Our crews weld long fillets on T-joints in ship sections and tank bottoms, mostly by hand, and the last metres always look worse than the first. I want a portable powered carriage that carries a MIG torch along the joint and follows the upright plate by itself. We'd build about 400 a year. We run them ourselves and our own fitters repair them, so the parts that wear and the electrics must come out with ordinary hand tools.

It works on steel plate, among heat, dust and spatter, and must pass over tacks and spatter 3 mm high, and alongside finished fillets of up to 10 mm leg. Travel is 100 to 1,000 mm/min, either way, with 160 N of pull to drag the hose and cables. It stops by itself at the end of the plate, and stays put on a slope when the power goes. The torch with its hose end weighs 2 kg and has a neck of 16 to 22 mm. The welder sets it anywhere from 30 to 60 degrees, and needs at least 45 mm of fine adjustment across and 30 mm up and down, in gloves, with the arc burning.

One person carries it: 10 kg at most without the torch, and no more than 450 x 350 x 360 mm over everything, as set up for work. Nothing done by hand in setting it down or taking it off may need more than 100 N, beyond carrying its weight, and whatever people grab must stand a 250 N pull upwards. It runs from our 24 V, 3 A supplies and closes the welder's two-wire trigger circuit. Welding current must stay out of the carriage's body and electronics, and one stop button has to end both travel and arc.

---

**1. What holds it to the plate**

The hard target is 160 N of pull from a machine under 10 kg. I take 0.4 for rubber on dusty plate, so the wheels need 160 / 0.4 = 400 N on them. Carriage and torch give (8.5 + 2) x 9.81 = 103 N. Ballast for the rest would weigh 30 kg. An electromagnet would let go with the power, so I use permanent magnets.

Four neodymium blocks of 40 x 20 x 10 sit under a steel yoke, 7.5 mm above the plate. I estimate 350 to 380 N of pull, still to be tested. At the low end the grip is (350 + 103) x 0.4 = 181 N. That counts only if every wheel drives: one axle would give about 90 N. So both axles are driven.

**2. Letting go again**

Nobody pulls 380 N off by hand. The carrying handle is therefore also the release lever. Its grip is 268 mm from the pivot and its crank is 54 mm long, so the hand needs 380 x 54 / 268 = 77 N. The magnet rises 15.6 mm on two 8 mm posts. A notch in the sprung brace snaps over a stud just before the stop and holds the magnet up. A thumb frees it, and a clamp lever locks either position. Polyurethane buffers on the post heads catch a dropped magnet.

Under 250 N upwards, the grip's middle stands 43 mm to the side of the upright. At the 14 mm shaft hole, 12 x 6.35 mm of steel remains: 250 x 43 / (12 x 6.35² / 6) = 133 MPa, which S355 carries easily.

**3. A drive that stays put**

A plain spur gear motor rolls back on a slope unless it has a brake. A single-start worm of module 1.5 on an 18 mm pitch diameter has a lead angle of 4.8 degrees. Greased bronze on steel at a friction of 0.1 holds up to 5.7 degrees, so no brake is needed.

- Speed: 140 rpm / 20 = 7 rpm, on 50 mm wheels 1,100 mm/min.
- Torque: 1.3 N m x 20 x 0.4 efficiency = 10 N m. The pull needs 160 N x 0.025 m = 4 N m.
- Thrust: 10 N m at a radius of 15.05 mm puts about 665 N on the worm, and 865 N at the 13 N m peak. A 6202 bearing takes it both ways. The motor's keyed shaft slides in the worm, so the motor sees none of it.
- Chain: if the front axle took all 10 N m, the 04C chain would carry 10 / 0.01227 = 815 N, of about 3.5 kN breaking load.

The motor is 42 mm across and 101 long. Lying beside the 44 mm yoke it would need 86 mm, and the body is 84 wide inside. It therefore stands upright in the control box, above the worm.

**4. Following the upright**

A track would have to be carried and set for each joint. Instead two 44 mm rollers run on the upright plate, each on its own sliding arm. The trailing arm is set slightly longer, so the nose steers into the plate and keeps both rollers on it; for the other direction the arms are reset. At worst, on clean plate with a friction of about 0.7, the wheels skid sideways with (380 + 103) x 0.7 = 338 N, about 169 N a roller. The trailing roller passes over the finished weld. Its underside adjusts up to 15.1 mm above the plate, which clears a 10 mm leg.

Two inductive switches look down beyond the axles and see the plate end before a wheel does. They stand 5.1 mm up, and are sure to 6.5.

**5. Placing the torch**

Two dovetail slides face each other across one saddle, which keeps the stack short. M8 screws move 1.25 mm a turn and hold by themselves, so there are no locks to forget. Five-lobe 40 mm knobs suit gloves. Brass gibs take up wear by three screws each. Travel is 102 - 48 = 54 mm across and 85 - 48 = 37 mm in height. The jaw turns on a plate with an arc slot, and a 90 degree vee takes the torch neck.

The post stands in a split clamp with a phenolic sleeve, 4 mm thick, between them. That keeps welding current from the torch out of the chassis.

**6. Electrics**

The motor is limited to 1.25 A, or 30 W of the 72 W supply. The latching stop button has two poles: one cuts the motor lead, the other the trigger relay's coil. Its rim stands 11 mm clear of the switch boots on either side, for gloves; 11 mm nearer to the direction switch, only 1.6 mm would be left. Only the relay's dry contact meets the welder's circuit. No two plugs on the board fit each other's sockets, so a fitter can't cross them. The switch leads enter through glands in the deck, and no lead crosses a moving joint.

**7. Making 400 a year**

- Chassis: sand-cast A356, milled at the seats. A billet of 220 x 150 x 54 weighs 4.8 kg and would mostly become chips.
- Axles, sprockets, worm: C45, turned and milled; the worm is hardened and polished. Worm wheel: phosphor bronze, hobbed with a throat.
- Slide housings: 6063 profile, sawn and milled. Clamps, saddle, jaws and gearbox: milled 6061.
- Control box, torch plate, brace and brackets: laser-cut sheet and plate, bent where needed. None needs a press tool.
- Heat shield: brass, 3 mm off the torch side. Bottom cover: stainless, which the magnet's field passes through.
- Tyres: EPDM, moulded onto 6061 hubs.
- Bought: gear motor, chain, bearings, seals, magnets, knobs, switches, sockets and fasteners.

**8. Assembly and service**

1. Build the worm gear with the rear axle on the bench, and lower it into the upturned chassis through open slots.
2. Pass the handle, with its holder already on the shaft, up through the deck; screw the holder down, then fit the magnet and its posts.
3. Fit the front axle, bearings, wheels, chain and shoe, then the edge switches and bottom cover.
4. Turn it over, grease the gearbox, and mount motor, box, panel and back.
5. Add the post with its slides, the brace and grip, and the guide arms.

A wheel comes off with one M10 nut; on the torch side the heat shield comes off first. The chain is tightened from the deck. With panel and back off, the motor lifts out and the gearbox stays shut.

**9. Check against the brief**

- Speed: top of 1,000 met, 1,100 mm/min. Steady running at 100 is to be tested.
- Pull of 160 N: torque met; grip calculated at 181 N, to be tested on dirty plate. The margin is thin.
- Holding on a slope: met at the assumed friction of 0.1; to be tested with vibration.
- Following the upright: to be tested. A wing screw would hold an arm against about 150 N (500 N x 0.15 on two faces), too little for 169 N a roller, let alone for one that takes all 338 N. Each arm therefore has an M6 hexagon screw, turned with the roller bracket's spanner: 3 N m presses with 3 / (0.2 x 0.006) = 2,500 N and holds 750 N, enough for a stronger magnet too.
- Stop at the plate end: to be tested with the control software.
- Obstacles of 3 mm: missed, though the clearance is met. The cover's screw heads stand 4.3 mm up, about 3.5 with the tyres pressed down. A wheel on a tack can lift the outer end of an edge switch, which does the sensing, to 5.1 + 3 x 177 / 152 = 8.6 mm, past its 6.5 mm. That takes switches of the same size but sure to 8.6, as larger ones don't fit beside the gearbox cover; whether they can be had must be checked, and false stops are to be tested. Climbing a tack under the full 160 N, with only 21 N of grip to spare, fails by calculation: the wheel meets 3 mm at arccos(22 / 25) = 28 degrees, too steep for 0.4, and the other three pull 181 x 3/4 = 136 N. That takes a stronger magnet, and a longer handle to keep its release under 100 N; both are to be worked out and tested.
- Fillets of 10 mm: met, 15.1 mm under the raised rollers.
- Torch adjustment: met, 54 and 37 mm for 45 and 30; the tilt slot spans far more than 30 to 60 degrees.
- Torch neck and 2 kg: the vee is sized for 16 to 22 mm; steadiness under the hose is to be tested.
- Mass: estimated at 8.5 kg, to be weighed.
- Size: met, 376 x 285 x 320 mm of 450 x 350 x 360 with the handle upright and the rear arm well out; 424 wide with that arm at the end of its block. The longer handle may add 40 mm of height at most.
- Release force: 77 N by calculation with the present magnet; to be worked out again for the stronger one, and tested with its real pull.
- Lift of 250 N: upright met at 133 MPa, of the 355 at which S355 yields; the whole handle is to be tested. A hand may also grab the post or a guide arm: their hold in the clamps and screws is still to be worked out.
- Supply, trigger and stop button: met by the circuit's design; the built board is to be tested.
- Insulation: missed. The sleeve stops the torch's current while it is clean, and is to be tested with spatter on it. But both steel rollers touch the work, so return current can pass through arms and chassis: each roller must be insulated from its pin.
- Heat, dust and spatter: not shown. How hot tyres and magnets get beside the weld has to be worked out, and dust through the handle's open slot in the deck tested.
- Repair with hand tools: met for wheels, chain, motor and board. The worm gear comes out only with the motor, brace, control box, bottom cover, magnet, chain, rear edge switch and its tab, heat shield, rear wheels and their bearings off; to be tested.

Two more needs are missed. With the cross slide far out, a straight torch leaves little room for fingers round the grip, and it is hot: the grip must move clear of it, to a place still to be worked out with the balance in carrying. There is also no hose hook, so the hose must be tied off or it pulls on the torch clamp; the chassis needs one. Its place has to be worked out with the hose's way to the torch: at the deck's edge on the operator's side, 75 mm off the middle, the hose would turn the nose away from the upright with 160 x 0.075 = 12 N m. None of these open changes is in the model yet: it has the present edge switches, magnet, handle length and grip, and it lacks the hose hook and the rollers' insulation.

design.py (build123d, millimetres) builds the pieces and their assembly, and ends with product, the parts list, where each made piece names the folder of its shop programs. Its other words: bodies: what moves as one, the first standing still; joins: how the copies of a body hold; joints: a tree, each at 0 in the pose drawn; stops: copies that meet at the end of a range; loops: pins that close a linkage; couples: gears, screws, belts and cables; rolls: how it runs on the floor; springs: their two ends; cables: drawn only; order: each copy with the way it comes from, and how far; show: about six seconds of the product at work; along: threaded on before the wire is fixed; carries: the load of its use; yearly: how many are made in a year; spec: the ratings, loads, sizes and flows of such a product; drives: what moves each axis; tools: tool points with their payload. Part 1 of 4:

FILE: design.py
"""Magnetic four-wheel fillet welding carriage. +x is the torch side, y the travel, z up."""
import functools
import math

from build123d import *


# ---------------------------------------------------------------- stock and standards
FOIL, BRASS_T, SHEET, SHEET_2, STRIP, PLATE, PLATE_2, PLATE_3 = 0.91, 1.21, 1.52, 1.9, 3.04, 4.76, 6.35, 9.53
PITCH = {3: 0.5, 4: 0.7, 5: 0.8, 6: 1.0, 8: 1.25, 10: 1.5}  # ISO metric coarse
TAP_DRILL = {3: 2.5, 4: 3.3, 5: 4.2, 6: 5.0, 8: 6.8}
CLEAR = {3: 3.4, 4: 4.5, 5: 5.5, 6: 6.6, 8: 9.0}
CAP_HEAD = {3: (5.5, 2.5), 4: (7, 3), 5: (8.5, 4), 6: (10, 5), 8: (13, 6)}  # ISO 4762: head, key
BUTTON_HEAD = {3: (5.7, 2), 4: (7.6, 2.5)}  # ISO 7380: head, key
SUNK_HEAD = 6.72  # ISO 10642 M3
RUN = 0.04  # play of a running fit, off the shaft
LEAD_IN, END_PLAY, K5 = 0.5, 0.1, 0.01  # chamfer; axial play of a shaft; oversize of a pressed bearing seat
FLOOR_THREAD, TAB_THREAD, SHIELD_THREAD, COVER_THREAD, GEARBOX_THREAD = 6.5, 8, 8, 6, 7.5  # depths of blind threads
POST_THREAD, HOLDER_THREAD, PLATE_THREAD, END_THREAD, BAR_THREAD = 8, 9.5, 10.5, 9.5, 14
SPRING_PIN, SPRING_PIN_WALL, SPRING_PIN_SLOT = 3, 0.2, 0.12  # ISO 8752, as sprung into its hole; wall and slot as shares of the diameter
DOWEL_GRIP = 0.02  # a hole for a pressed ISO 2338 dowel is reamed so much under
DOWEL_SLIP = 0.03  # and the hole that slips over its free end so much over
MOTOR_KEY, KEY, GEAR_KEY = (2, 8, 1.2, 1), (3, 10, 1.8, 1.4), (5, 16, 3, 2.3)  # DIN 6885 A: width, length, depth in the shaft and in the hub
CIRCLIP_T, CIRCLIP_GROOVE, CIRCLIP_SLOT, CIRCLIP_BACK, CIRCLIP_LUG, CIRCLIP_GAP, CIRCLIP_EYE = 1, 14.3, 1.1, 2.2, (3.4, 3.6), 3.3, 1.7  # DIN 471 15 x 1

# ---------------------------------------------------------------- chassis
LENGTH, WIDTH, DECK_Z, DECK_T, DECK_R = 220, 150, 60, 8, 5
RIM_Z, CEILING_Z, SEAT_Z = 6, 50.4, DECK_Z - DECK_T  # underside
BODY_X, ROOM_X, END_WALL = 52.4, 42, 7  # half widths outside and inside
BAY_Y, BAY_WALL = 49.3, 6  # bay between the left wheels that holds the handle's pivot
DRAFT_OUT, DRAFT_IN, CAST_R, COVE_R = 1, 1.5, 3, 2
WELL_X, WELL_Y, WELL_DEPTH = 25, (-52, 34), 4  # lowered deck under the torch
POCKET_R, SLOT_R, NARROW_R = 6, 3.3, 2.1  # inside corners, by the cutter's size
FLOOR_SCREWS = [(x, y) for x in (-46.3, 46.3) for y in (-98, 98)] + [(46.3, 0), (-71.5, 0)]
GLAND_Y, GLAND_M, GLAND_THREAD, GLAND_FLATS, GLAND_BODY, GLAND_H = (45, 60), 8, 10, 11, 3.5, 14  # one grips each edge switch's lead
LEAD_D, LEAD_X, LEAD_CLIPS = 3, -37, (-32, 14)  # the front edge switch's lead runs under the crank, on the side away from the chain
PILLAR_M, PILLAR_PITCH, PILLAR_L, PILLAR_STUD, PILLAR_AF, PILLAR_DEPTH = 4, 0.7, 30, 8, 7, 8  # hexagon standoffs that carry its clips
P_CLIP_W, P_CLIP_T, P_CLIP_BEND, P_CLIP_HOLE, P_CLIP_HX, P_CLIP_END = 10, 1.2, 1, 4.4, 9.5, 14.5
SHIELD_GAP, SHIELD_Z, SHIELD_SCREW_Y, SHIELD_SCREW_Z = 3, (8, 61), 75, 56

# ---------------------------------------------------------------- running gear
CHAIN_PITCH, CHAIN_ROLLER, CHAIN_INSIDE, CHAIN_PLATE, CHAIN_PIN, CHAIN_WIDTH = 6.35, 3.3, 3.1, 6, 2.3, 7.9  # ISO 606 04C
CHAIN_SPAN, CHAIN_X, WHEELBASE = 24, 34.5, 152  # pitches in each run: 0.8 of slack in all, which the shoe takes up
SPROCKET_TEETH, SPROCKET_OD, SPROCKET_T, SPROCKET_SEAT, SPROCKET_HUB = 12, 27.5, 2.8, 1.72, (17, 12)
SPROCKET_R = CHAIN_PITCH / 2 / math.sin(math.pi / SPROCKET_TEETH)
SHOE, SHOE_R, SHOE_X, SHOE_THREAD, SHOE_SCREW_L = (13, 14), 2, 33.5, 7.5, 25  # its screw takes up 3 more of wear
WHEEL_D, WHEEL_W, RIM_D, WHEEL_BOSS, WHEEL_WEB, WHEEL_RECESS = 50, 18, 38, (15, 4), 8, 28
AXLE_Y, AXLE_Z = WHEELBASE / 2, WHEEL_D / 2
AXLE_D, AXLE_EDGE, AXLE_END_X, AXLE_THREAD, AXLE_SLOT = 15, 0.4, 74, 11.5, 11  # the shoulders' faces are 14.2 across, as a 6200 asks
AXLE_BEARING, BEARING_X, KEY_X = (10, 30, 9), 50, 56  # 6200; its outer face; the wheels' keys
RETAINER_X = BEARING_X + END_PLAY
RETAINER_D, RETAINER_HOLE, RETAINER_EAR, RETAINER_SCREW, RETAINER_SEAT = 37, 24, 6, (16.4, 11.5), (23, 44)

# ---------------------------------------------------------------- worm gear and motor
MODULE, WORM_D, WHEEL_TEETH, PRESSURE, BACKLASH = 1.5, 18, 20, 20, 0.06  # 10 N m: 665 N on the teeth, about 400 MPa of mean pressure on the flanks
HELIX = math.degrees(math.asin(MODULE / WORM_D))  # 4.8 degrees: it holds the carriage at rest
WORM_LEAD = math.pi * MODULE / math.cos(math.radians(HELIX))
GEAR_D = WHEEL_TEETH * MODULE / math.cos(math.radians(HELIX))
CENTRES = (GEAR_D + WORM_D) / 2
WORM_X, WORM_Y = 4, AXLE_Y - CENTRES
GEAR_OD, GEAR_FACE, GEAR_HUB = 34, 12, (24, 18)
ROUGH_SHIFT, ROUGH_STOCK = 0.4, 0.25  # the wheel is roughed straight across, this short of depth and with this on each flank
TOP_BEARING, TOP_BEARING_Z = (15, 35, 11), 18  # 6202, from the mesh: it takes the thrust both ways, 865 N at most of the 1850 N that it bears
LOW_BEARING, LOW_BEARING_Z = (8, 12, 8), -17.5  # HK0808: the worm floats in it
NEEDLE, NEEDLES, NEEDLE_CUP, NEEDLE_SEAT = 1.5, 15, 0.5, 11.97  # the seat is R7, as aluminium asks
WORM_L, WORM_NECK, NECK_R, WORM_COLLAR, WORM_TOP, WORM_SOCKET, WORM_KEY_Z = 17, 14, 1.5, (20, 2.5), 41.5, 18, 38
GEARBOX_W, GEARBOX_FRONT, GEARBOX_REAR, GEARBOX_STEP, GEARBOX_R = 40, 12.5, 19.5, 14, 3  # below the step it clears the magnet
GEAR_ROOM, GEAR_SPARE, WORM_ROOM, RING_ROOM, CIRCLIP_ROOM = 35, 2, 22, 30, 26
SEAL, SEAL_SEAT, AXLE_HOLE = (15, 26, 7), 7.3, 16  # DIN 3760
GEARBOX_SCREWS, GEARBOX_SINK = [(-16, -16), (16, -16), (-12, 34), (12, 34)], (8, 4.3)
COVER_SCREW, COVER_SIDE, COVER_D, COVER_T, COVER_SPIGOT = 15, 37.5, 50, 3, 7
O_RING, O_RING_GROOVE, O_RING_AT = (32, 1.5), (32.6, 2), 3.5
FILLER_Y, FILLER_THREAD, FILLER_ROOM, FILLER_RING, VENT_D = 36, 10, 13, (8, 11.5, 1), 2  # M8 x 1 breather with a DIN 908 head, on a copper ring
MOTOR_D, MOTOR_OFFSET, MOTOR_GEAR, MOTOR_CAN, MOTOR_ENCODER, MOTOR_PILOT, MOTOR_PCD = 42, 8, 30, (36, 57), 14, (16, 2.5), 35
MOTOR_SHAFT, MOTOR_SHAFT_L, MOTOR_THREAD = 8, 20, 7
MOTOR_PLATE, MOTOR_FOOT, MOTOR_SINK = (52, 43, 10), (22, 14), 4

# ---------------------------------------------------------------- edge switches
SENSOR, SENSOR_X, SENSOR_Y, SENSOR_SCREW, SENSOR_SINK, SENSOR_GAP = (20, 32, 8), -30, 85, (6.5, -11.5), (5.8, 3.2), 0.3
SENSOR_FACE_Z = RIM_Z - FOIL  # flush with the bottom cover: 5.1 above the plate, of 6.5 that the switch is sure of
TAB_Z, TAB_SCREW, TAB_BOSS, TAB_STOCK = SENSOR_FACE_Z + SENSOR[2] + STRIP, (5, 10.5), (-21, 92), 1.5

# ---------------------------------------------------------------- handle and brace
LEAN, BAR_W, LEVER_Y, GRIP_AT, STUD_AT = 18.6, 20, 26, 268, 191.5
PIVOT_X, PIVOT_Z, EYE_D, EYE_BLEND = -50.5, 40, 26, 10
OVERRUN = 3  # degrees of free room past each end of the swing: twice what the buffers give under a dropped handle
GRIP_D, GRIP_L, GRIP_ROOT, GRIP_TAPER, GRIP_CAP, GRIP_SPIGOT = 24, 80, 20, 20, 2, (14, 4)
BRACE_ANGLE, BRACE_SLOT, STUD_D = 39.6, 6.5, 6
BRACE_L, BRACE_WEB, BRACE_PIN, BRACE_BOSS = 122, 11.5, 9, 13  # its foot turns on the box
LEVER_STUD_ROOT, LEVER_STUD_PLAIN, LEVER_STUD_L = 6, 3.3, 14  # plain where the brace bears
LATCH_DEPTH, LATCH_SPARE, LATCH_RIM = 6, 1.5, 3.5  # the stud's way into the notch, its overtravel, and the metal round it
SPRING_WIRE, SPRING_D, SPRING_COILS, SPRING_PITCH, SPRING_PRELOAD = 1.4, 16, 4, 1.45, 85  # 270 N mm, and 180 when latched
SPRING_LEG, SPRING_BEND, SPRING_HOOK, SPRING_HOLE = 6, 2.8, 4, 2
PIVOT_HOLE = 5.2  # close fit on an M5 screw
DECK_SLOT, SLOT_RELIEF = 8, 4
CLAMP_LEVER_L, CLAMP_LEVER_ANGLE, CLAMP_LEVER_THREAD = 52, -58, 12

# ---------------------------------------------------------------- magnet and its linkage
SHAFT_D, SHAFT_HEAD, SHAFT_END = 14, (16, 4.5), 2  # its head is welded to the upright, and the crank is pinned on: no backlash
SHAFT_BUSH = (14, 16, 12, 22)  # bore, seat, length, flange
HOLDER_W, HOLDER_L, HOLDER_DROP, HOLDER_SCREW, HOLDER_DOWEL, DOWEL_SEAT = 32, 33.5, 12, (12, 11), (4, 14), 7
SHAFT_L = HOLDER_L + 2.2  # between upright and crank
HOLDER_Y = LEVER_Y - SHAFT_L / 2
CRANK_L, CRANK_HUB, CRANK_TIP, CRANK_PIN, CRANK_PIN_L, CRANK_DROP, CROSS_PIN = 54, 22, 12, 6, 24, 10.5, 5
MAGNET_X, MAGNET_Y, MAGNET_Z = 4, LEVER_Y - SHAFT_L - PLATE_3 / 2, 7.5
MAGNET, MAGNET_ROWS = (40, 20, 10), (-43, -10, 10, 43)  # N, S, S, N: 350 to 380 N on the plate, and about 40 N when latched up
YOKE, YOKE_NOTCH, YOKE_POCKET, MAGNET_PLAY = (44, 106), 20, 1.5, 0.1
YOKE_TOP = MAGNET_Z + MAGNET[2] - YOKE_POCKET + PLATE_2
CARRIER, CARRIER_SCREW_Y, CARRIER_SINK, FORK, GROOVE = (24, 90, 14), 38.5, (9.5, 6.3), (12, 19), (6.1, 32, 15)
POST_Y, POST_D, POST_HEAD, POST_SEAT, POST_BUSH = 26.5, 8, (12, 2), 2, (8, 10, 12)
BUFFER = (7.7, 12, 7)  # stretched onto its post; it stops a dropped magnet short of the bottom cover
POST_L = SEAT_Z + POST_SEAT - YOKE_TOP + PLATE_2 + BUFFER[2]  # the lowered yoke rests on rubber buffers on the heads of the posts
MAGNET_LIFT = SEAT_Z - YOKE_TOP - CARRIER[2]  # the lifted carrier stops against the milled ceiling
CRANK_ANGLE = -math.degrees(math.asin(CRANK_DROP / CRANK_L))
SWING = math.degrees(math.asin((MAGNET_LIFT - CRANK_DROP) / CRANK_L)) - CRANK_ANGLE

# ---------------------------------------------------------------- control box
BOX_Y, BOX_TOP, PANEL_Z, BACK_R = 36, 221, 213, 4
BOX_D, BOX_LIP = LENGTH / 2 - SHEET - BOX_Y, 14  # return lips for the back
RAIL_LEG, RAIL_L = 13.5, 66
TOP_RAIL, FOOT_RAIL = (13, 7.2, 28), (23, 16.5, 16)  # width of the flange, and its holes across and along
CLINCH = {3: (4.2, 6.3, 1.5), 5: (6.4, 8.7, 2)}  # self-clinching nuts: hole, body, height
BOX_MID_Y, RAIL_X = BOX_Y + BOX_D / 2, WIDTH / 2 - SHEET
BACK_SCREWS = [(x, z) for x in (-67, 67) for z in (20, 75, 130)]  # above the deck
SOCKET_Z, FUSE_X, SUPPLY_X, TRIGGER_X, POWER_X = 22, -42, -12, 16, 45
BOARD, BOARD_R, BOARD_Z, BOARD_SCREW, STANDOFF = (104, 76, 1.6), 2, 137, (47, 33), (4.2, 8)
PLUGS = {"dials": (-31.5, 31), "direction": (-15, 31), "stop": (-3.5, 29), "display": (9, 31), "arc": (24, 31), "supply": (37.5, 30),
         "front edge": (-46, 10), "rear edge": (-46, -10), "motor": (-30, -31), "trigger": (28, -30)}  # sockets on the board, no two alike
XH, VH, MICRO_FIT = (2.5, 7), (3.96, 9), (3, 9.9)  # JST and Molex sockets: pitch, height
PANEL_GAP = 0.2
CRATER_AT, SPEED_AT, DIRECTION_AT, ARC_AT, STOP_AT, DISPLAY_AT = (-49.5, 70), (-45, 95), (-17, 72), (45, 91), (14, 82), (45.5, 57.5)
DIAL_HOLE, DIAL_TAB, TOGGLE_HOLE, BUTTON_HOLE, SOCKET_HOLE, WINDOW = 7.3, 7.8, 12.2, 16.2, 16.2, (14.6, 23.6)
DIALS = {CRATER_AT: (0, 11), SPEED_AT: (90, 9.5)}  # turn of the potentiometer, radius at which the ticks start
TICKS, TICK_L, DIAL_TURN, TOGGLE_TILT, TOGGLE_PIVOT = 11, 2.2, 300, 13, 7
DISPLAY_POSTS = [(-11.5, -12.5), (11.5, -12.5)]

# ---------------------------------------------------------------- post and slides
POST_AT, SWIVEL = (-14, -LENGTH / 2), 4
CLAMP_D, CLAMP_H, CLAMP_LUG, CLAMP_REAR, CLAMP_SLIT, PINCH_X = 37, 20, (27.5, 10.5), 33, 2, 20.5
CLAMP_SCREWS, CLAMP_SINK = [(-10, 25), (18, 25)], (11, 6)
SLEEVE_D, SLEEVE_L, JOURNAL_D, JOURNAL_L, STEM_D = 27, 21, 19, 19, 22
FLANGE_W, FLANGE_FRONT, FLANGE_CORNER, FLANGE_SCREW = 40, 20, 1.5, (15.5, -6)
SLIDE_W, SLIDE_D, SLIDE_R, CROSS_L, CROSS_X, CROSS_Y, CROSS_Z = 60, 25, 2.5, 102, -50, -14, 146.5
LIFT_L, LIFT_TOP, SLIDE_GAP = 85, 188, 2
SLIDE_BACK, CHANNEL, CHANNEL_R, MOUTH, DOVETAIL, DOVETAIL_H = 5, 30, 2, 39, 60, 8
GIB_T, GIB_GAP, GIB_SCREW_V, GIB_PITCH, GIB_SINK = 3, 0.3, 21, 30.5, 6.4
GIB_SCREW_L, GIB_DOG, GIB_SEAT = 8, (3.5, 2.5), (3.969, 1)  # ISO 4028 M5; each dog point stands on the flat floor of a seat in the gib
BLOCK_T, BLOCK_R, BLOCK_SCREW, BLOCK_SINK, THRUST_ROOM = 12, 3, (26, 7), (6.2, 4.5), (16, 4.5)
SADDLE, NUT_D, NUT_END = 48, 16, 6.5
SCREW_M, SCREW_COLLAR, SCREW_STUB, SCREW_FLAT, SCREW_SPARE = 8, (13, 3), 16, (7, 5.556), 12
SCREW_BUSH, SHIM = (8, 10, 7.5, 15), 0.5
KNOB_D, KNOB_HUB, KNOB_NECK, KNOB_H, KNOB_CAP, KNOB_BLEND, KNOB_SCREW_Z = 40, 22, 13, 29, 15, 1.5, 4.5
SADDLE_X, SADDLE_Y = CROSS_X + SADDLE / 2, CROSS_Y + SLIDE_D + SLIDE_GAP / 2
LIFT_Y = CROSS_Y + 2 * SLIDE_D + SLIDE_GAP  # back of the lift slide
CROSS_TRAVEL = CROSS_L - SADDLE
LIFT_DOWN = LIFT_TOP - CROSS_Z - SADDLE / 2
LIFT_UP = LIFT_L - SADDLE - LIFT_DOWN

# ---------------------------------------------------------------- torch plate and clamp
TORCH_X, TORCH_Z, TORCH_R, TORCH_TILT = 76.5, 120, 28, -50
ARM_Z, ARM_LEFT, ARM_DROP, ARM_R = (109.5, 160.5), -58, 34, 20
ARM_SLOTS, ARM_SLOT_END, ARM_SCREW_U = (120, 150), 39.5, 25
ARC_R, ARC_ENDS, LOCK_ANGLE, SLOT_W = 20.5, (-118, 58), -12, 5.5
JAW_W, JAW_SHIFT, JAW_L, JAW_BOTTOM, JAW_SPLIT, JAW_FOOT = 34, 9, 51.5, -11, 5.5, 9
VEE_Y, VEE_DEPTH, VEE_R = 30, 11, 5  # 90 degree vee for torch necks of 16 to 22
JAW_RELIEF, JAW_FLANK, JAW_HEEL = 40, 30, 45  # the moving jaw's near flank clears the neck, and its far flank presses it into the vee
HINGE, LUG_R, EAR_R, LUG_W, JAW_SLOT = (13.8, 12), 4.5, 4, 8, 8.3
JAW_RIDGE, JAW_NOSE, EAR_SLOT_END = (26, 21.5), 18, 22
STUD_PIN, STUD_SLOT, STUD_LEAN, STUD_L, STUD_TAIL, STUD_THREAD = (46.5, -1), (41, -7), 14, 56, 4, 42
KNURL_D, KNURL_T, KNURL_HUB, KNURL_AT, KNURL_DOWN = 36, 8, (17, 8), 30, 19.7

# ---------------------------------------------------------------- guide arms
GUIDE_BAR, GUIDE_L, GUIDE_Z, NEAR_X, FAR_X = (11.112, 15.875), 210, 36, 150.5, 227
GUIDE_X, GUIDE_BLOCK, GUIDE_SCREW, GUIDE_SINK, GUIDE_PLAY, GUIDE_CHAMFER = 43, (44, 39, 20), (15, 12), (8, 6), 0.2, 1
BRACKET_W, BRACKET_TOP, BRACKET_SLOT, FOOT_Z, FOOT_L, ROLLER_X = 28, 77, (30, 69), 17.5, 30, 20
ROLLER_D, ROLLER_T, ROLLER_BUSH, ROLLER_SHIM = 44, 8, (10, 14, 8), (10, 16, 0.5)
ROLLER_GAP = ROLLER_SHIM[2] + 0.2  # the roller stands 8.8 above the plate, and 15.1 at its highest
ROLLER_HEAD, ROLLER_STUD, STUD_HOLE = (16, 2.5), 13, 8.4
HOOD_L, HOOD_W, HOOD_DROP, HOOD_TAB, HOOD_TAB_L = 54, 25, 16, (2, 5), 36
ARM_CLAMP_L = 16

UP, DOWN = (Align.CENTER, Align.CENTER, Align.MIN), (Align.CENTER, Align.CENTER, Align.MAX)
X, Y, Z = Vector(1, 0, 0), Vector(0, 1, 0), Vector(0, 0, 1)


# ================================================================ features
def sin(degrees):
    return math.sin(math.radians(degrees))


def cos(degrees):
    return math.cos(math.radians(degrees))


def tan(degrees):
    return math.tan(math.radians(degrees))


def at(origin, z=Z, x=None):
    """The place whose z axis points along z."""
    return Plane(origin, x_dir=x, z_dir=z).location


def corners(x, y):
    return [(i * x, j * y) for i in (-1, 1) for j in (-1, 1)]


def bore(d, depth):
    Cylinder(d / 2, depth, align=DOWN, mode=Mode.SUBTRACT)


def drilled(d, depth):
    """A blind hole that ends in the point of a 118 degree drill."""
    bore(d, depth)
    with Locations((0, 0, -depth)):
        Cone(0, d / 2, d / 2 / tan(59), align=DOWN, mode=Mode.SUBTRACT)


def drill_depth(m, thread):
    return thread + 2.5 * PITCH[m]


def tapped(m, thread):
    drilled(TAP_DRILL[m], drill_depth(m, thread))
    bore(m, thread)


def rod(d, z0, z1, mode=Mode.ADD):
    with Locations((0, 0, min(z0, z1))):
        Cylinder(d / 2, abs(z1 - z0), align=UP, mode=mode)


def block(x, y, z, mode=Mode.ADD):
    with Locations((sum(x) / 2, sum(y) / 2, sum(z) / 2)):
        Box(abs(x[1] - x[0]), abs(y[1] - y[0]), abs(z[1] - z[0]), mode=mode)


def patch(x, y, r=0, mode=Mode.ADD):
    with Locations((sum(x) / 2, sum(y) / 2)):
        if r:
            RectangleRounded(abs(x[1] - x[0]), abs(y[1] - y[0]), r, mode=mode)
        else:
            Rectangle(abs(x[1] - x[0]), abs(y[1] - y[0]), mode=mode)


def rims(part, *rings):
    """The circular edges of given diameter and height on the z axis."""
    circles = part.edges().filter_by(GeomType.CIRCLE)
    return [e for e in circles for d, z in rings if abs(2 * e.radius - d) < 1e-3 and (e.arc_center - Vector(0, 0, z)).length < 1e-3]


def points(sketch, *spots):
    return [v for v in sketch.vertices() for x, y in spots if math.hypot(v.X - x, v.Y - y) < 1e-3]


def hexagon(flats, z0, z1, mode=Mode.ADD):
    with BuildSketch(Plane.XY.offset(z0), mode=Mode.PRIVATE) as outline:
        RegularPolygon(flats / 2, 6, major_radius=False)
    extrude(outline.sketch, amount=z1 - z0, dir=Z, mode=mode)


def lead_in(d, size=LEAD_IN):
    """The chamfer at the mouth of a bore."""
    Cone(d / 2, d / 2 + size, size, align=DOWN, mode=Mode.SUBTRACT)


def keyseat(key, d, z):
    """In a shaft of the diameter d, on its +x side."""
    with BuildSketch(Plane.YZ.offset(d / 2), mode=Mode.PRIVATE) as seat:
        with Locations((0, z)):
            SlotOverall(key[1], key[0], rotation=90)
    extrude(seat.sketch, amount=key[2], dir=-X, mode=Mode.SUBTRACT)


def keyway(key, d, z0, z1):
    block((0, d / 2 + key[3]), (-key[0] / 2, key[0] / 2), (z0, z1), Mode.SUBTRACT)


def groove(d, root, z0, z1):
    with BuildSketch(Plane.XY.offset(z0), mode=Mode.PRIVATE) as ring:
        Circle(d)
        Circle(root / 2, mode=Mode.SUBTRACT)
    extrude(ring.sketch, amount=z1 - z0, dir=Z, mode=Mode.SUBTRACT)


def angle_section(foot, leg, t):
    """Bent sheet seen along the bend, its outer corner at the origin; the inside radius is t."""
    with BuildSketch(mode=Mode.PRIVATE) as section:
        Polygon((0, 0), (foot, 0), (foot, t), (t, t), (t, leg), (0, leg), align=None)
        fillet(points(section, (0, 0)), 2 * t)
        fillet(points(section, (t, t)), t)
    return section.sketch


def on_lever(distance, y, lean=LEAN):
    return Vector(PIVOT_X + distance * sin(lean), y, PIVOT_Z + distance * cos(lean))


BRACE_Y = LEVER_Y - STRIP
BRACE_FOOT = on_lever(STUD_AT, BOX_Y) - Vector(sin(BRACE_ANGLE), 0, cos(BRACE_ANGLE)) * BRACE_L


# ================================================================ chassis
AXLES = (-AXLE_Y, AXLE_Y)
DECK_SLOT_X = tuple(PIVOT_X + (DECK_Z - PIVOT_Z) * tan(lean) + side * BAR_W / 2 / cos(lean)
                    for side, lean in ((-1, LEAN - SWING - OVERRUN), (1, LEAN + OVERRUN)))  # the upright never meets its ends
DECK_SLOT_Y = tuple(LEVER_Y + PLATE_2 / 2 + side * DECK_SLOT / 2 for side in (-1, 1))
SLOT_CORNERS = [(x, y) for x in DECK_SLOT_X for y in DECK_SLOT_Y]
SEATS = [((WORM_X - GEARBOX_W / 2 - 1.5, WORM_X + GEARBOX_W / 2 + 1.5), (WORM_Y - GEARBOX_W / 2 - 4, AXLE_Y + GEARBOX_REAR + 4)),
         ((PIVOT_X - HOLDER_W / 2 - 1, PIVOT_X + HOLDER_W / 2 + 1), (HOLDER_Y - HOLDER_L / 2 - 20, DECK_SLOT_Y[1] + 4)),
         ((4 - ROOM_X, MAGNET_X + CARRIER[0] / 2 + 3), (MAGNET_Y - CARRIER[1] / 2 - 3, MAGNET_Y + CARRIER[1] / 2 + 7))]
TAB_SEATS = [((SENSOR_X - SENSOR[0] / 2 - 1, TAB_BOSS[0] + 5), (way * (TAB_BOSS[1] - 5), way * (SENSOR_Y + SENSOR[1] / 2))) for way in (-1, 1)]
WELL = ((WELL_X, WIDTH / 2 + POCKET_R + 1), WELL_Y)
GEARBOX_HOLES = [(WORM_X + x, WORM_Y + y) for x, y in GEARBOX_SCREWS]
HOLDER_HOLES = [(PIVOT_X + x, HOLDER_Y + y) for x, y in corners(*HOLDER_SCREW)]
HOLDER_DOWELS = [(side * HOLDER_SCREW[0], 0) for side in (-1, 1)]
DOWEL_HOLES = [(PIVOT_X + x, HOLDER_Y + y) for x, y in HOLDER_DOWELS]
POST_HOLES = [(MAGNET_X, MAGNET_Y + side * POST_Y) for side in (-1, 1)]
MOTOR_FEET = [(side * MOTOR_FOOT[0], MOTOR_OFFSET + side * MOTOR_FOOT[1]) for side in (-1, 1)]
MOTOR_HOLES = [(WORM_X + x, WORM_Y + y) for x, y in MOTOR_FEET]
BOX_HOLES = [(x, BOX_MID_Y + y) for x, y in corners(RAIL_X - FOOT_RAIL[1], FOOT_RAIL[2])]
CLAMP_HOLES = [(POST_AT[0] + x, POST_AT[1] + y) for x, y in CLAMP_SCREWS]
CLIP_HOLES = [(LEAD_X + P_CLIP_HX, y) for y in LEAD_CLIPS]
GLANDS = [(SENSOR_X, y) for y in GLAND_Y]
TAB_HOLES = [(SENSOR_X + side * TAB_SCREW[0], way * (SENSOR_Y + TAB_SCREW[1])) for way in (-1, 1) for side in (-1, 1)]
SENSORS = [(SENSOR_X, side * SENSOR_Y) for side in (-1, 1)]
CHAIN_SLACK = CHAIN_SPAN * CHAIN_PITCH - WHEELBASE  # of each run
SHOE_AT, FILLER_AT = (SHOE_X, CHAIN_SLACK / 2), (WORM_X, WORM_Y + FILLER_Y)
GUIDE_HOLES = [(GUIDE_X + x, GUIDE_Z + z) for x, z in corners(*GUIDE_SCREW)]
RETAINER_HOLES = [(side * RETAINER_SCREW[0], side * RETAINER_SCREW[1]) for side in (-1, 1)]
BEARING_SEATS = [at((side * RETAINER_X, y, AXLE_Z), side * X, side * Y) for y in AXLES for side in (-1, 1)]
RETAINER_TURN = -2 * math.degrees(math.atan2(RETAINER_SCREW[1], RETAINER_SCREW[0]))
RETAINERS = [seat * Rot(0, 0, RETAINER_TURN * (seat.position.X * seat.position.Y > 0)) for seat in BEARING_SEATS]  # the outer screw is the lower one


def retainer_seat():
    with BuildSketch(mode=Mode.PRIVATE) as seat:
        patch((-RETAINER_SEAT[0], RETAINER_SEAT[0]), (-AXLE_Z - POCKET_R, RETAINER_SEAT[1] - AXLE_Z), POCKET_R)
    return seat.sketch


def deck_outline():
    with BuildSketch(mode=Mode.PRIVATE) as plan:
        Rectangle(WIDTH, LENGTH)
        fillet(plan.vertices().group_by(Axis.X)[0], DECK_R)
        fillet(plan.vertices().group_by(Axis.X)[-1], 1.5)
    return plan.sketch


def chassis_casting(stock):
    """The body with its draft. Its top, rim, ends and long edges stand out by stock, to be machined."""
    end, side, top, low = LENGTH / 2 + stock + 1, WIDTH / 2 + stock + 1, DECK_Z + stock, RIM_Z - stock
    room_y, spread = LENGTH / 2 - END_WALL, stock * tan(DRAFT_IN)
    with BuildPart() as room:
        with BuildSketch(Plane.XY.offset(low)) as plan:
            patch((-ROOM_X - spread, ROOM_X + spread), (-room_y - spread, room_y + spread))
            patch((BAY_WALL - WIDTH / 2 - spread, 0), (BAY_WALL - BAY_Y - spread + 0.8, BAY_Y - BAY_WALL + spread - 0.8))
            fillet(plan.vertices(), 5)
        extrude(amount=CEILING_Z - low, taper=DRAFT_IN)
        fillet(room.edges().group_by(Axis.Z)[-1], CAST_R)
    with BuildPart() as casting:
        with BuildSketch(Plane.XY.offset(SEAT_Z)) as plan:
            patch((-BODY_X, BODY_X), (-end, end))
            patch((-side, 0), (-BAY_Y, BAY_Y))
            for way in (-1, 1):  # the end walls run on past the torch-side wheels
                patch((0, side), (way * (room_y - 0.8), way * end))
            fillet([v for v in plan.vertices() if abs(v.Y) < end - 1 and abs(v.X) < side - 1], CAST_R)
        extrude(amount=SEAT_Z - low, dir=-Z, taper=DRAFT_OUT)
        with BuildSketch(Plane.XY.offset(SEAT_Z)):
            Rectangle(2 * side, 2 * end)
        extrude(amount=top - SEAT_Z, taper=-DRAFT_OUT)
        under_deck = casting.edges().filter_by_position(Axis.Z, SEAT_Z - 0.01, SEAT_Z + 0.01)
        fillet([e for e in under_deck if abs(e.center().X) < side - 0.5 and abs(e.center().Y) < end - 0.5], COVE_R)
        add(room.part, mode=Mode.SUBTRACT)
        with BuildSketch(Plane.XY.offset(TAB_Z - TAB_STOCK)):  # bosses for the edge switches
            for way in (-1, 1):
                patch((-ROOM_X - 5, TAB_BOSS[0]), (way * TAB_BOSS[1], way * (room_y + 4)), CAST_R)
        extrude(amount=SEAT_Z - TAB_Z + TAB_STOCK, taper=-DRAFT_IN)
        fillet(casting.edges(Select.NEW), COVE_R)
    return casting.part


@functools.cache
def make_chassis():
    with BuildPart() as chassis:
        add(chassis_casting(0))
        extrude(deck_outline(), amount=DECK_Z, dir=Z, mode=Mode.INTERSECT)
        with BuildSketch(Plane.XY.offset(DECK_Z)):
            patch(*WELL, POCKET_R)
        extrude(amount=-WELL_DEPTH, mode=Mode.SUBTRACT)
        with BuildSketch(Plane.XY.offset(SEAT_Z)):  # seats for the gearbox and the lever holder, and room for the lifted magnet
            for x, y in SEATS:
                patch(x, y, POCKET_R)
        extrude(amount=RIM_Z - SEAT_Z, mode=Mode.SUBTRACT)
        with BuildSketch(Plane.XY.offset(TAB_Z)):
            for x, y in TAB_SEATS:
                patch(x, y, SLOT_R)
        extrude(amount=RIM_Z - TAB_Z, mode=Mode.SUBTRACT)
        with BuildSketch(Plane.XY.offset(DECK_Z)):
            patch(DECK_SLOT_X, DECK_SLOT_Y)
            with Locations(*SLOT_CORNERS):
                Circle(SLOT_RELIEF / 2)
        extrude(amount=CEILING_Z - DECK_Z - 1, mode=Mode.SUBTRACT)
        with BuildSketch(*BEARING_SEATS):
            add(retainer_seat())
        extrude(amount=BODY_X - RETAINER_X, mode=Mode.SUBTRACT)
        with Locations(*BEARING_SEATS):
            bore(AXLE_BEARING[1], AXLE_BEARING[2] + 2)  # H7 for 6200 bearings
            lead_in(AXLE_BEARING[1])
        block((-BODY_X, BODY_X), (AXLE_Y - AXLE_SLOT / 2, AXLE_Y + AXLE_SLOT / 2), (RIM_Z, AXLE_Z), Mode.SUBTRACT)  # the rear axle drops in with its gearbox
        with Locations(*RETAINERS):
            with Locations(*RETAINER_HOLES):
                bore(3, AXLE_BEARING[2] + 1)
        with Locations((0, 0, DECK_Z)):
            with Locations(*GEARBOX_HOLES, *HOLDER_HOLES, *POST_HOLES):
                bore(CLEAR[4], DECK_T + 2)
            with Locations(*GEARBOX_HOLES):
                bore(*GEARBOX_SINK)
            with Locations(*MOTOR_HOLES, *CLIP_HOLES):
                bore(4, DECK_T + 2)
            with Locations(*BOX_HOLES):
                bore(5, DECK_T + 2)
            with Locations(*CLAMP_HOLES, SHOE_AT):
                bore(6, DECK_T + 2)
            with Locations((WORM_X, WORM_Y)):
                bore(CIRCLIP_ROOM, DECK_T + 2)
            with Locations(FILLER_AT):
                bore(FILLER_ROOM, DECK_T + 2)
            with Locations(*GLANDS):
                bore(GLAND_M, DECK_T + 2)
            with Locations(*DOWEL_HOLES):
                bore(HOLDER_DOWEL[0] - DOWEL_GRIP, DECK_T + 2)
        with Locations((WORM_X, WORM_Y, AXLE_Z + TOP_BEARING_Z)):  # the worm's upper bearing is the gearbox's spigot
            rod(TOP_BEARING[1], 0, TOP_BEARING[2] + END_PLAY, Mode.SUBTRACT)
        with Locations(at((WORM_X, WORM_Y, SEAT_Z), -Z)):
            lead_in(TOP_BEARING[1])
        with Locations(*POST_HOLES):
            rod(POST_D, SEAT_Z - 1, SEAT_Z + POST_SEAT, Mode.SUBTRACT)
        with Locations(*[at((x, y, RIM_Z), -Z) for x, y in FLOOR_SCREWS]):
            tapped(3, FLOOR_THREAD)
        with Locations(*[at((x, y, TAB_Z), -Z) for x, y in TAB_HOLES]):
            tapped(3, TAB_THREAD)
        with Locations(*[at((WIDTH / 2, way * SHIELD_SCREW_Y, SHIELD_SCREW_Z), X) for way in (-1, 1)]):
            tapped(4, SHIELD_THREAD)
        with Locations(*[at((x, way * LENGTH / 2, z), way * Y) for x, z in GUIDE_HOLES for way in (-1, 1)]):
            bore(4, END_WALL + 3)
    return chassis.part


def make_bottom_cover():
    with BuildPart() as cover:
        with BuildSketch() as plan:
            patch((1.5 - BODY_X, BODY_X - 1.5), (1 - LENGTH / 2, LENGTH / 2 - 1))
            patch((-WIDTH / 2, 0), (1.5 - BAY_Y, BAY_Y - 1.5))
            fillet(plan.vertices(), 3)
            with Locations(*FLOOR_SCREWS):
                Circle(CLEAR[3] / 2, mode=Mode.SUBTRACT)
            with Locations(*SENSORS):
                RectangleRounded(SENSOR[0] + 2 * SENSOR_GAP, SENSOR[1] + 2 * SENSOR_GAP, 1, mode=Mode.SUBTRACT)
        extrude(amount=FOIL)
    return cover.part


def make_heat_shield():
    with BuildPart() as shield:
        with BuildSketch():
            patch((0.5 - LENGTH / 2, LENGTH / 2 - 0.5), SHIELD_Z, 3)
            with Locations((-SHIELD_SCREW_Y, SHIELD_SCREW_Z), (SHIELD_SCREW_Y, SHIELD_SCREW_Z)):
                Circle(CLEAR[4] / 2, mode=Mode.SUBTRACT)
        extrude(amount=SHEET)
    return shield.part


# ================================================================ running gear
def lobed(big, small, spots):
    """A disc with smaller ends at the spots, joined to it by tangents."""
    with BuildSketch(mode=Mode.PRIVATE) as outline:
        Circle(big / 2)
        for x, y in spots:
            way, open_by = math.degrees(math.atan2(y, x)), math.degrees(math.acos((big - small) / 2 / math.hypot(x, y)))
            a, b = (Vector(cos(way + side * open_by), sin(way + side * open_by)) for side in (-1, 1))
            Polygon(a * big / 2, Vector(x, y) + a * small / 2, Vector(x, y) + b * small / 2, b * big / 2, align=None)
            with Locations((x, y)):
                Circle(small / 2)
    return outline.sketch


def make_bearing_retainer():
    with BuildPart() as retainer:
        extrude(lobed(RETAINER_D, 2 * RETAINER_EAR, RETAINER_HOLES), amount=STRIP, dir=Z)
        with Locations((0, 0, STRIP)):
            Hole(RETAINER_HOLE / 2)
            with Locations(*RETAINER_HOLES):
                CounterSinkHole(CLEAR[3] / 2, SUNK_HEAD / 2, counter_sink_angle=90)
    return retainer.part


SHOULDERS = (AXLE_BEARING[2] - BEARING_X, BEARING_X - AXLE_BEARING[2] - SPROCKET_HUB[1])  # the sprocket is clamped between shoulder and bearing
SPROCKET_X = SHOULDERS[1] + SPROCKET_HUB[1] / 2
AXLE_KEYS = [(KEY, AXLE_BEARING[0], x) for x in (-KEY_X, SPROCKET_X, KEY_X)] + [(GEAR_KEY, AXLE_D, WORM_X)]  # one axle serves both ends
AXLE_GROOVES = [WORM_X + side * (GEAR_HUB[1] + CIRCLIP_T) / 2 - CIRCLIP_SLOT / 2 for side in (-1, 1)]


def axle_blank():
    with BuildPart() as axle:
        rod(AXLE_BEARING[0], -AXLE_END_X, AXLE_END_X)  # h6 for 6200 bearings, whose rings the M10 wheel nuts clamp
        rod(AXLE_D, *SHOULDERS)  # h7, for the seals and the worm wheel
        chamfer(rims(axle, (AXLE_BEARING[0], -AXLE_END_X), (AXLE_BEARING[0], AXLE_END_X)), 1)
        chamfer(rims(axle, *[(AXLE_D, x) for x in SHOULDERS]), AXLE_EDGE)
        for x in AXLE_GROOVES:
            groove(AXLE_D, CIRCLIP_GROOVE, x, x + CIRCLIP_SLOT)
    return axle.part


def make_axle():
    with BuildPart() as axle:
        add(axle_blank())
        for key, d, x in AXLE_KEYS:
            keyseat(key, d, x)
    return axle.part


def wheel_hub_blank():
    face = WHEEL_BOSS[1] + WHEEL_W
    with BuildPart() as hub:
        rod(WHEEL_BOSS[0], 0, WHEEL_BOSS[1])  # bears on the inner ring
        rod(RIM_D, WHEEL_BOSS[1], face)
        rod(WHEEL_RECESS, WHEEL_BOSS[1] + WHEEL_WEB, face, Mode.SUBTRACT)
        rod(AXLE_BEARING[0] + 0.03, 0, face, Mode.SUBTRACT)
        chamfer(rims(hub, (WHEEL_RECESS, face), (AXLE_BEARING[0] + 0.03, 0)), 0.3)
    return hub.part


def make_wheel_hub():
    with BuildPart() as hub:
        add(wheel_hub_blank())
        keyway(KEY, AXLE_BEARING[0], 0, WHEEL_BOSS[1] + WHEEL_WEB)
    return hub.part


def make_tyre():
    with BuildPart() as tyre:
        rod(WHEEL_D, WHEEL_BOSS[1], WHEEL_BOSS[1] + WHEEL_W)
        fillet(tyre.edges().filter_by(GeomType.CIRCLE), 1.5)
        Hole(RIM_D / 2)
    return tyre.part


SPROCKET_BORE, SPROCKET_ENDS = AXLE_BEARING[0] + 0.02, (SHOULDERS[1] - CHAIN_X, SHOULDERS[1] + SPROCKET_HUB[1] - CHAIN_X)


def sprocket_blank():
    with BuildPart() as blank:
        rod(SPROCKET_OD, -SPROCKET_T / 2, SPROCKET_T / 2)
        rod(SPROCKET_HUB[0], *SPROCKET_ENDS)
        Hole(SPROCKET_BORE / 2)
        chamfer(rims(blank, *[(SPROCKET_HUB[0], z) for z in SPROCKET_ENDS], (SPROCKET_OD, -SPROCKET_T / 2), (SPROCKET_OD, SPROCKET_T / 2)), LEAD_IN)
        chamfer(rims(blank, *[(SPROCKET_BORE, z) for z in SPROCKET_ENDS]), 0.3)
    return blank.part


def sprocket_outline():
    """Each flank is the path of a roller about its neighbour."""
    step, flank, tip_r = 360 / SPROCKET_TEETH, CHAIN_PITCH - SPROCKET_SEAT, SPROCKET_OD / 2
    roller = Vector(0, SPROCKET_R)
    foot = roller + (roller.rotate(Axis.Z, step) - roller).normalized() * SPROCKET_SEAT
    tip = Vector(0, tip_r).rotate(Axis.Z, step - math.degrees(math.acos((tip_r ** 2 + SPROCKET_R ** 2 - flank ** 2) / (2 * tip_r * SPROCKET_R))))
    with BuildSketch(mode=Mode.PRIVATE) as outline:
        with BuildLine():
            for k in range(SPROCKET_TEETH):
                a, b, c, d, root = (Vector(side * p.X, p.Y).rotate(Axis.Z, k * step) for side, p in ((-1, tip), (-1, foot), (1, foot), (1, tip), (1, roller - Y * SPROCKET_SEAT)))
                RadiusArc(a, b, -flank)
                ThreePointArc(b, root, c)
                RadiusArc(c, d, -flank)
                RadiusArc(d, a.rotate(Axis.Z, step), -tip_r)
        make_face()
    return outline.sketch


def make_sprocket():
    with BuildPart() as sprocket:
        add(sprocket_blank())
        extrude(sprocket_outline(), amount=SPROCKET_HUB[1], both=True, mode=Mode.INTERSECT)
        keyway(KEY, AXLE_BEARING[0], *SPROCKET_ENDS)
    return sprocket.part


FRONT_TURN = math.degrees(math.asin(CHAIN_SLACK / SPROCKET_R))  # of the front axle, while the lower run is taut
CHAIN_SLOPE = math.degrees(math.acos((WHEELBASE - CHAIN_SLACK) / (CHAIN_SPAN * CHAIN_PITCH)))
CHAIN_DIP = CHAIN_SPAN / 2 * CHAIN_PITCH * sin(CHAIN_SLOPE)
SHOE_Z = AXLE_Z + SPROCKET_R - CHAIN_DIP + (CHAIN_PLATE / 2 + SHOE_R) / cos(CHAIN_SLOPE) + (SHOE[0] / 2 - SHOE_R) * tan(CHAIN_SLOPE) - SHOE_R  # its sole


def make_chain_shoe():
    with BuildPart() as shoe:  # on a set screw in the deck, which presses it on the upper run
        rod(SHOE[0], 0, SHOE[1])
        fillet(rims(shoe, (SHOE[0], 0)), SHOE_R)
        chamfer(rims(shoe, (SHOE[0], SHOE[1])), 1)
        with Locations((0, 0, SHOE[1])):
            tapped(6, SHOE_THREAD)
    return shoe.part


# ================================================================ worm gear
WORM_OD, WORM_ROOT = WORM_D + 2 * MODULE, WORM_D - 2.5 * MODULE
WORM_TOOL_TIP = WORM_LEAD / 2 + BACKLASH - 2.5 * MODULE * tan(PRESSURE)
HOB_R, THROAT_R, GEAR_BORE = WORM_D / 2 + 1.25 * MODULE, WORM_D / 2 - MODULE, AXLE_D + 0.02  # the hob has the worm's size


def throat_shift(z):
    """How far the teeth stand out at z from the wheel's middle, as they wrap round the worm."""
    return HOB_R - math.sqrt(HOB_R ** 2 - z ** 2)


def tooth_gap(z, shift, stock=0):
    """The involute gap next to the tooth on +x, at z from the wheel's middle. The helix is right-handed."""
    base, root, rim = GEAR_D / 2 * cos(PRESSURE), CENTRES - HOB_R + shift, GEAR_OD / 2 + 0.3
    involute = lambda r: math.degrees(math.tan(a := math.acos(min(base / r, 1))) - a)
    half = lambda r: 90 / WHEEL_TEETH + math.degrees((BACKLASH - 2 * stock - 2 * shift * tan(PRESSURE)) / GEAR_D) - involute(GEAR_D / 2) + involute(r)
    middle = 180 / WHEEL_TEETH + math.degrees(z * tan(HELIX) / (GEAR_D / 2))
    flanks = [[Vector(r, 0).rotate(Axis.Z, middle + side * half(r)) for r in (root + (rim - root) * k / 5 for k in range(6))] for side in (-1, 1)]
    with BuildSketch(Plane.XY.offset(z), mode=Mode.PRIVATE) as gap:
        with BuildLine():
            for flank in flanks:
                Spline(*flank)
            for end in (0, -1):
                Line(flanks[0][end], flanks[1][end])
        make_face()
    return gap.sketch


def worm_wheel_blank():
    hub, face = GEAR_HUB[1] / 2, GEAR_FACE / 2
    with BuildPart() as blank:
        with BuildSketch(Plane.XZ):
            patch((GEAR_BORE / 2, GEAR_OD / 2), (-face, face))
            patch((GEAR_BORE / 2, GEAR_HUB[0] / 2), (-hub, hub))
            with Locations((CENTRES, 0)):
                Circle(THROAT_R, mode=Mode.SUBTRACT)
        revolve(axis=Axis.Z)
        chamfer(rims(blank, *[(d, side * z) for side in (-1, 1) for d, z in ((GEAR_OD, face), (GEAR_HUB[0], hub), (GEAR_BORE, hub))]), LEAD_IN)
    return blank.part


def make_worm_wheel():
    heights = [k * (GEAR_FACE + 0.5) / 6 for k in range(-3, 4)]
    with BuildPart() as gap:
        loft([tooth_gap(z, ROUGH_SHIFT, ROUGH_STOCK) for z in heights[::3]])
        loft([tooth_gap(z, throat_shift(z)) for z in heights])
    with BuildPart() as wheel:  # throated: the flanks wrap round the worm over 9.5 of the face, and meet it along lines
        add(worm_wheel_blank())
        with PolarLocations(0, WHEEL_TEETH):
            add(gap.part, mode=Mode.SUBTRACT)
        keyway(GEAR_KEY, AXLE_D, -GEAR_HUB[1] / 2, GEAR_HUB[1] / 2)
    return wheel.part


WORM_END, COLLAR_Z = LOW_BEARING_Z + 0.5, TOP_BEARING_Z - WORM_COLLAR[1]
WORM_GROOVE_Z = TOP_BEARING_Z + TOP_BEARING[2] + (CIRCLIP_T - CIRCLIP_SLOT) / 2
WORM_KEYWAY_Z, WORM_KEYWAY_R = WORM_KEY_Z - MOTOR_KEY[1] / 2 - 0.3, 0.85


def worm_blank():
    with BuildPart() as worm:
        rod(LOW_BEARING[0], WORM_END, 0)  # h6, hardened: the needles run on it
        rod(WORM_OD, -WORM_L / 2, WORM_L / 2)
        rod(WORM_NECK, 0, COLLAR_Z)
        rod(WORM_COLLAR[0], COLLAR_Z, TOP_BEARING_Z)
        rod(TOP_BEARING[0] + K5, TOP_BEARING_Z, WORM_TOP)  # k5 for a 6202 bearing
        groove(TOP_BEARING[0], CIRCLIP_GROOVE, WORM_GROOVE_Z, WORM_GROOVE_Z + CIRCLIP_SLOT)
        with Locations((0, 0, WORM_TOP)):
            drilled(MOTOR_SHAFT + 0.02, WORM_SOCKET)
        chamfer(rims(worm, (LOW_BEARING[0], WORM_END), (TOP_BEARING[0] + K5, WORM_TOP), (MOTOR_SHAFT + 0.02, WORM_TOP), (WORM_OD, -WORM_L / 2)), LEAD_IN)
        fillet(rims(worm, (WORM_NECK, COLLAR_Z)), NECK_R)
    return worm.part

def worm_keyway():
    with BuildSketch(Plane.XY.offset(WORM_TOP), mode=Mode.PRIVATE) as way:
        patch((0, MOTOR_SHAFT / 2 + MOTOR_KEY[3] + WORM_KEYWAY_R), (-MOTOR_KEY[0] / 2, MOTOR_KEY[0] / 2), WORM_KEYWAY_R)
    return way.sketch


def make_worm():
    outer = WORM_OD / 2 + 0.2
    wide = WORM_TOOL_TIP / 2 + (outer - WORM_ROOT / 2) * tan(PRESSURE)
    with BuildPart() as turn:
        with BuildSketch(Plane.XZ):
            Polygon((WORM_ROOT / 2, -WORM_TOOL_TIP / 2), (outer, -wide), (outer, wide), (WORM_ROOT / 2, WORM_TOOL_TIP / 2), align=None)
        sweep(path=Edge.make_helix(WORM_LEAD, WORM_LEAD, WORM_D / 2), is_frenet=True)
    with BuildPart() as worm:
        add(worm_blank())
        extrude(worm_keyway(), amount=WORM_TOP - WORM_KEYWAY_Z, dir=-Z, mode=Mode.SUBTRACT)  # the motor's key slides in it, so no thrust reaches the motor
        for k in range(-3, 3):
            with Locations((0, 0, k * WORM_LEAD)):
                add(turn.part, mode=Mode.SUBTRACT)
    return worm.part


GEARBOX_Z, GEARBOX_BACK = (RIM_Z - AXLE_Z, SEAT_Z - AXLE_Z), CENTRES + GEARBOX_REAR
GEAR_POCKET = (GEARBOX_W + GEAR_HUB[1]) / 2 + GEAR_SPARE
GEAR_SIDE, SEAL_SIDE = (at((side * GEARBOX_W / 2, CENTRES, 0), side * X, side * Y) for side in (-1, 1))
WORM_BORES = [(TOP_BEARING[1], TOP_BEARING_Z), (RING_ROOM, TOP_BEARING_Z - 1), (WORM_ROOM, LOW_BEARING_Z + LOW_BEARING[2]),
              (NEEDLE_SEAT, LOW_BEARING_Z)]  # each diameter, and where it ends


def make_gearbox():
    with BuildPart() as box:  # vented by its breather; 7 g of NLGI 00 worm gear grease fill half of its 16 cm3, up to the mesh
        with BuildSketch(Plane.XY.offset(GEARBOX_Z[0])) as plan:
            patch((-GEARBOX_W / 2, GEARBOX_W / 2), (-GEARBOX_W / 2, GEARBOX_BACK))
            fillet(plan.vertices().group_by(Axis.Y)[0], GEARBOX_R)
        extrude(amount=GEARBOX_Z[1] - GEARBOX_Z[0])
        block((-GEARBOX_W, GEARBOX_W), (-GEARBOX_W, -GEARBOX_FRONT), (GEARBOX_Z[0], GEARBOX_STEP), Mode.SUBTRACT)
        for d, floor in WORM_BORES:
            rod(d, floor, GEARBOX_Z[1], Mode.SUBTRACT)
        with Locations((0, 0, GEARBOX_Z[1])):
            lead_in(TOP_BEARING[1])
        with Locations((0, 0, WORM_BORES[2][1])):
            lead_in(NEEDLE_SEAT, 0.3)
        with Locations(GEAR_SIDE):
            bore(GEAR_ROOM, GEAR_POCKET)
            bore(AXLE_HOLE, GEARBOX_W)
            lead_in(GEAR_ROOM)
            with Locations(*corners(COVER_SCREW, COVER_SCREW)):
                tapped(3, COVER_THREAD)
        with Locations(SEAL_SIDE):
            bore(SEAL[1], SEAL_SEAT)
            lead_in(SEAL[1])
        with Locations(*[(x, y, GEARBOX_Z[1]) for x, y in GEARBOX_SCREWS]):
            tapped(4, GEARBOX_THREAD)
        with Locations((0, FILLER_Y, GEARBOX_Z[1])):
            bore(FILLER_RING[0], FILLER_THREAD)
            bore(FILLER_RING[0] - 1, GEARBOX_Z[1] - FILLER_THREAD / 2)
    return box.part


def gearbox_cover_blank():
    with BuildPart() as cover:
        rod(COVER_D, 0, COVER_T)
        rod(GEAR_ROOM - RUN, -COVER_SPIGOT, 0)
        chamfer(rims(cover, (GEAR_ROOM - RUN, -COVER_SPIGOT)), LEAD_IN)
        groove(GEAR_ROOM, O_RING_GROOVE[0], -O_RING_AT - O_RING_GROOVE[1] / 2, O_RING_GROOVE[1] / 2 - O_RING_AT)
        with Locations((0, 0, COVER_T)):
            bore(AXLE_HOLE, COVER_T + COVER_SPIGOT)
            bore(SEAL[1], SEAL_SEAT)
            lead_in(SEAL[1])
    return cover.part


def make_gearbox_cover():
    with BuildPart() as cover:
        add(gearbox_cover_blank())
        Box(COVER_SIDE, COVER_SIDE, COVER_D, mode=Mode.INTERSECT)
        with Locations(*[(x, y, COVER_T) for x, y in corners(COVER_SCREW, COVER_SCREW)]):
            CounterSinkHole(CLEAR[3] / 2, SUNK_HEAD / 2, COVER_T, 90)
    return cover.part


MOTOR_SCREWS = [(x, MOTOR_OFFSET + y) for x, y in corners(MOTOR_PCD / 2 * cos(45), MOTOR_PCD / 2 * cos(45))]
MOTOR_SEAT = MOTOR_PILOT[0] + 0.03


def make_motor_plate():
    length, width, t = MOTOR_PLATE
    with BuildPart() as plate:
        with BuildSketch():
            with Locations((0, MOTOR_OFFSET)):
                RectangleRounded(length, width, 4)
        extrude(amount=t)
        with Locations((0, 0, t)):
            Hole(MOTOR_SEAT / 2)
            lead_in(MOTOR_SEAT)
            with Locations(*MOTOR_FEET):
                Hole(CLEAR[4] / 2)
        with Locations(*[at((x, y, 0), -Z) for x, y in MOTOR_SCREWS]):
            CounterBoreHole(CLEAR[3] / 2, BLOCK_SINK[0] / 2, MOTOR_SINK)
    return plate.part


SENSOR_SCREWS, TAB_SCREWS = ([(side * x, y) for side in (-1, 1)] for x, y in (SENSOR_SCREW, TAB_SCREW))


def make_sensor_tab():
    with BuildPart() as tab:
        with BuildSketch():
            patch((-SENSOR[0] / 2, SENSOR[0] / 2), (-SENSOR[1] / 2, SENSOR[1] / 2 - 1), 3)
            with Locations(*SENSOR_SCREWS):
                Circle(3 / 2, mode=Mode.SUBTRACT)
        extrude(amount=STRIP)
        with Locations(*[at((x, y, 0), -Z) for x, y in TAB_SCREWS]):
            CounterSinkHole(CLEAR[3] / 2, SUNK_HEAD / 2, counter_sink_angle=90)
    return tab.part


# ================================================================ magnet and its linkage
GROOVE_Z = PIVOT_Z - CRANK_DROP - YOKE_TOP


def magnet_pockets():
    """One for the middle pair, and an open one at each end. The magnets pull each other against the two ribs between them."""
    half, reach = MAGNET[0] / 2 + MAGNET_PLAY, MAGNET[1] / 2 + MAGNET_PLAY
    end, pockets = YOKE[1] / 2 + POCKET_R, []
    for y in ((-end, MAGNET_ROWS[0] + reach), (MAGNET_ROWS[1] - reach, MAGNET_ROWS[2] + reach), (MAGNET_ROWS[3] - reach, end)):
        with BuildSketch(mode=Mode.PRIVATE) as pocket:
            patch((-half, half), y)
            with Locations(*[(side * (half - NARROW_R), wall) for side in (-1, 1) for wall in y]):
                Circle(NARROW_R)  # frees the magnet's corner
        pockets.append(pocket.sketch)
    return pockets


def magnet_yoke_blank():
    with BuildPart() as yoke:
        with BuildSketch():
            RectangleRounded(*YOKE, 1)
            patch((-YOKE[0], YOKE_NOTCH - YOKE[0] / 2), (-FORK[0] / 2, FORK[0] / 2), 3, Mode.SUBTRACT)  # clears the raised crank
            for side in (-1, 1):
                with Locations((0, side * POST_Y)):
                    Circle(CLEAR[POST_D] / 2, mode=Mode.SUBTRACT)
                with Locations((0, side * CARRIER_SCREW_Y)):
                    Circle(5 / 2, mode=Mode.SUBTRACT)
        extrude(amount=PLATE_2)
    return yoke.part


def make_magnet_yoke():
    with BuildPart() as yoke:
        add(magnet_yoke_blank())
        for pocket in magnet_pockets():
            extrude(pocket, amount=YOKE_POCKET, dir=Z, mode=Mode.SUBTRACT)
    return yoke.part


def make_magnet_carrier():
    width, length, height = CARRIER
    with BuildPart() as carrier:  # steel: it carries the flux together with the yoke
        with BuildSketch():
            RectangleRounded(width, length, 3)
            patch((-width, FORK[1] - width / 2), (-FORK[0] / 2, FORK[0] / 2), SLOT_R, Mode.SUBTRACT)
        extrude(amount=height)
        with BuildSketch(Plane.YZ.offset(-width / 2)):  # the crank pin runs here, in grease
            with Locations((0, GROOVE_Z)):
                SlotOverall(GROOVE[1], GROOVE[0])
        extrude(amount=GROOVE[2], mode=Mode.SUBTRACT)
        for side in (-1, 1):
            with Locations((0, side * POST_Y, height)):
                Hole(POST_BUSH[1] / 2)
            with Locations((0, side * CARRIER_SCREW_Y, height)):
                CounterBoreHole(CLEAR[5] / 2, CARRIER_SINK[0] / 2, CARRIER_SINK[1])
    return carrier.part


def make_magnet_post():
    with BuildPart() as post:
        rod(POST_D - RUN, -POST_L, 0)
        rod(POST_HEAD[0], -POST_L - POST_HEAD[1], -POST_L)
        chamfer(rims(post, (POST_D - RUN, 0), (POST_HEAD[0], -POST_L - POST_HEAD[1])), LEAD_IN)
        tapped(4, POST_THREAD)
    return post.part


def make_lever_holder():
    top = SEAT_Z - PIVOT_Z
    with BuildPart() as holder:
        with BuildSketch(Plane.XY.offset(-HOLDER_DROP)):
            RectangleRounded(HOLDER_W, HOLDER_L, 2)
        extrude(amount=HOLDER_DROP + top)
        with Locations(at((0, 0, 0), Y)):
            Hole(SHAFT_BUSH[1] / 2)
        with Locations(*[(x, y, top) for x, y in corners(*HOLDER_SCREW)]):
            tapped(4, HOLDER_THREAD)
        with Locations(*[(x, y, top) for x, y in HOLDER_DOWELS]):
            drilled(HOLDER_DOWEL[0] - 0.2, DOWEL_SEAT + 1)
            bore(HOLDER_DOWEL[0] + DOWEL_SLIP, DOWEL_SEAT)
    return holder.part


CROSS_PIN_Z = PLATE_2 + SHAFT_L + PLATE_3 / 2  # from under the shaft's head


def rock_shaft_blank():
    end = CROSS_PIN_Z + PLATE_3 / 2 + SHAFT_END
    with BuildPart() as shaft:
        rod(SHAFT_HEAD[0], -SHAFT_HEAD[1], 0)
        rod(SHAFT_D - RUN, 0, end)
        chamfer(rims(shaft, (SHAFT_HEAD[0], -SHAFT_HEAD[1]), (SHAFT_D - RUN, end)), LEAD_IN)
    return shaft.part


def make_rock_shaft():
    with BuildPart() as shaft:
        add(rock_shaft_blank())
        with Locations(at((0, 0, CROSS_PIN_Z), Y)):  # the welding jig clocks the upright by this hole
            Hole(CROSS_PIN / 2)
    return shaft.part
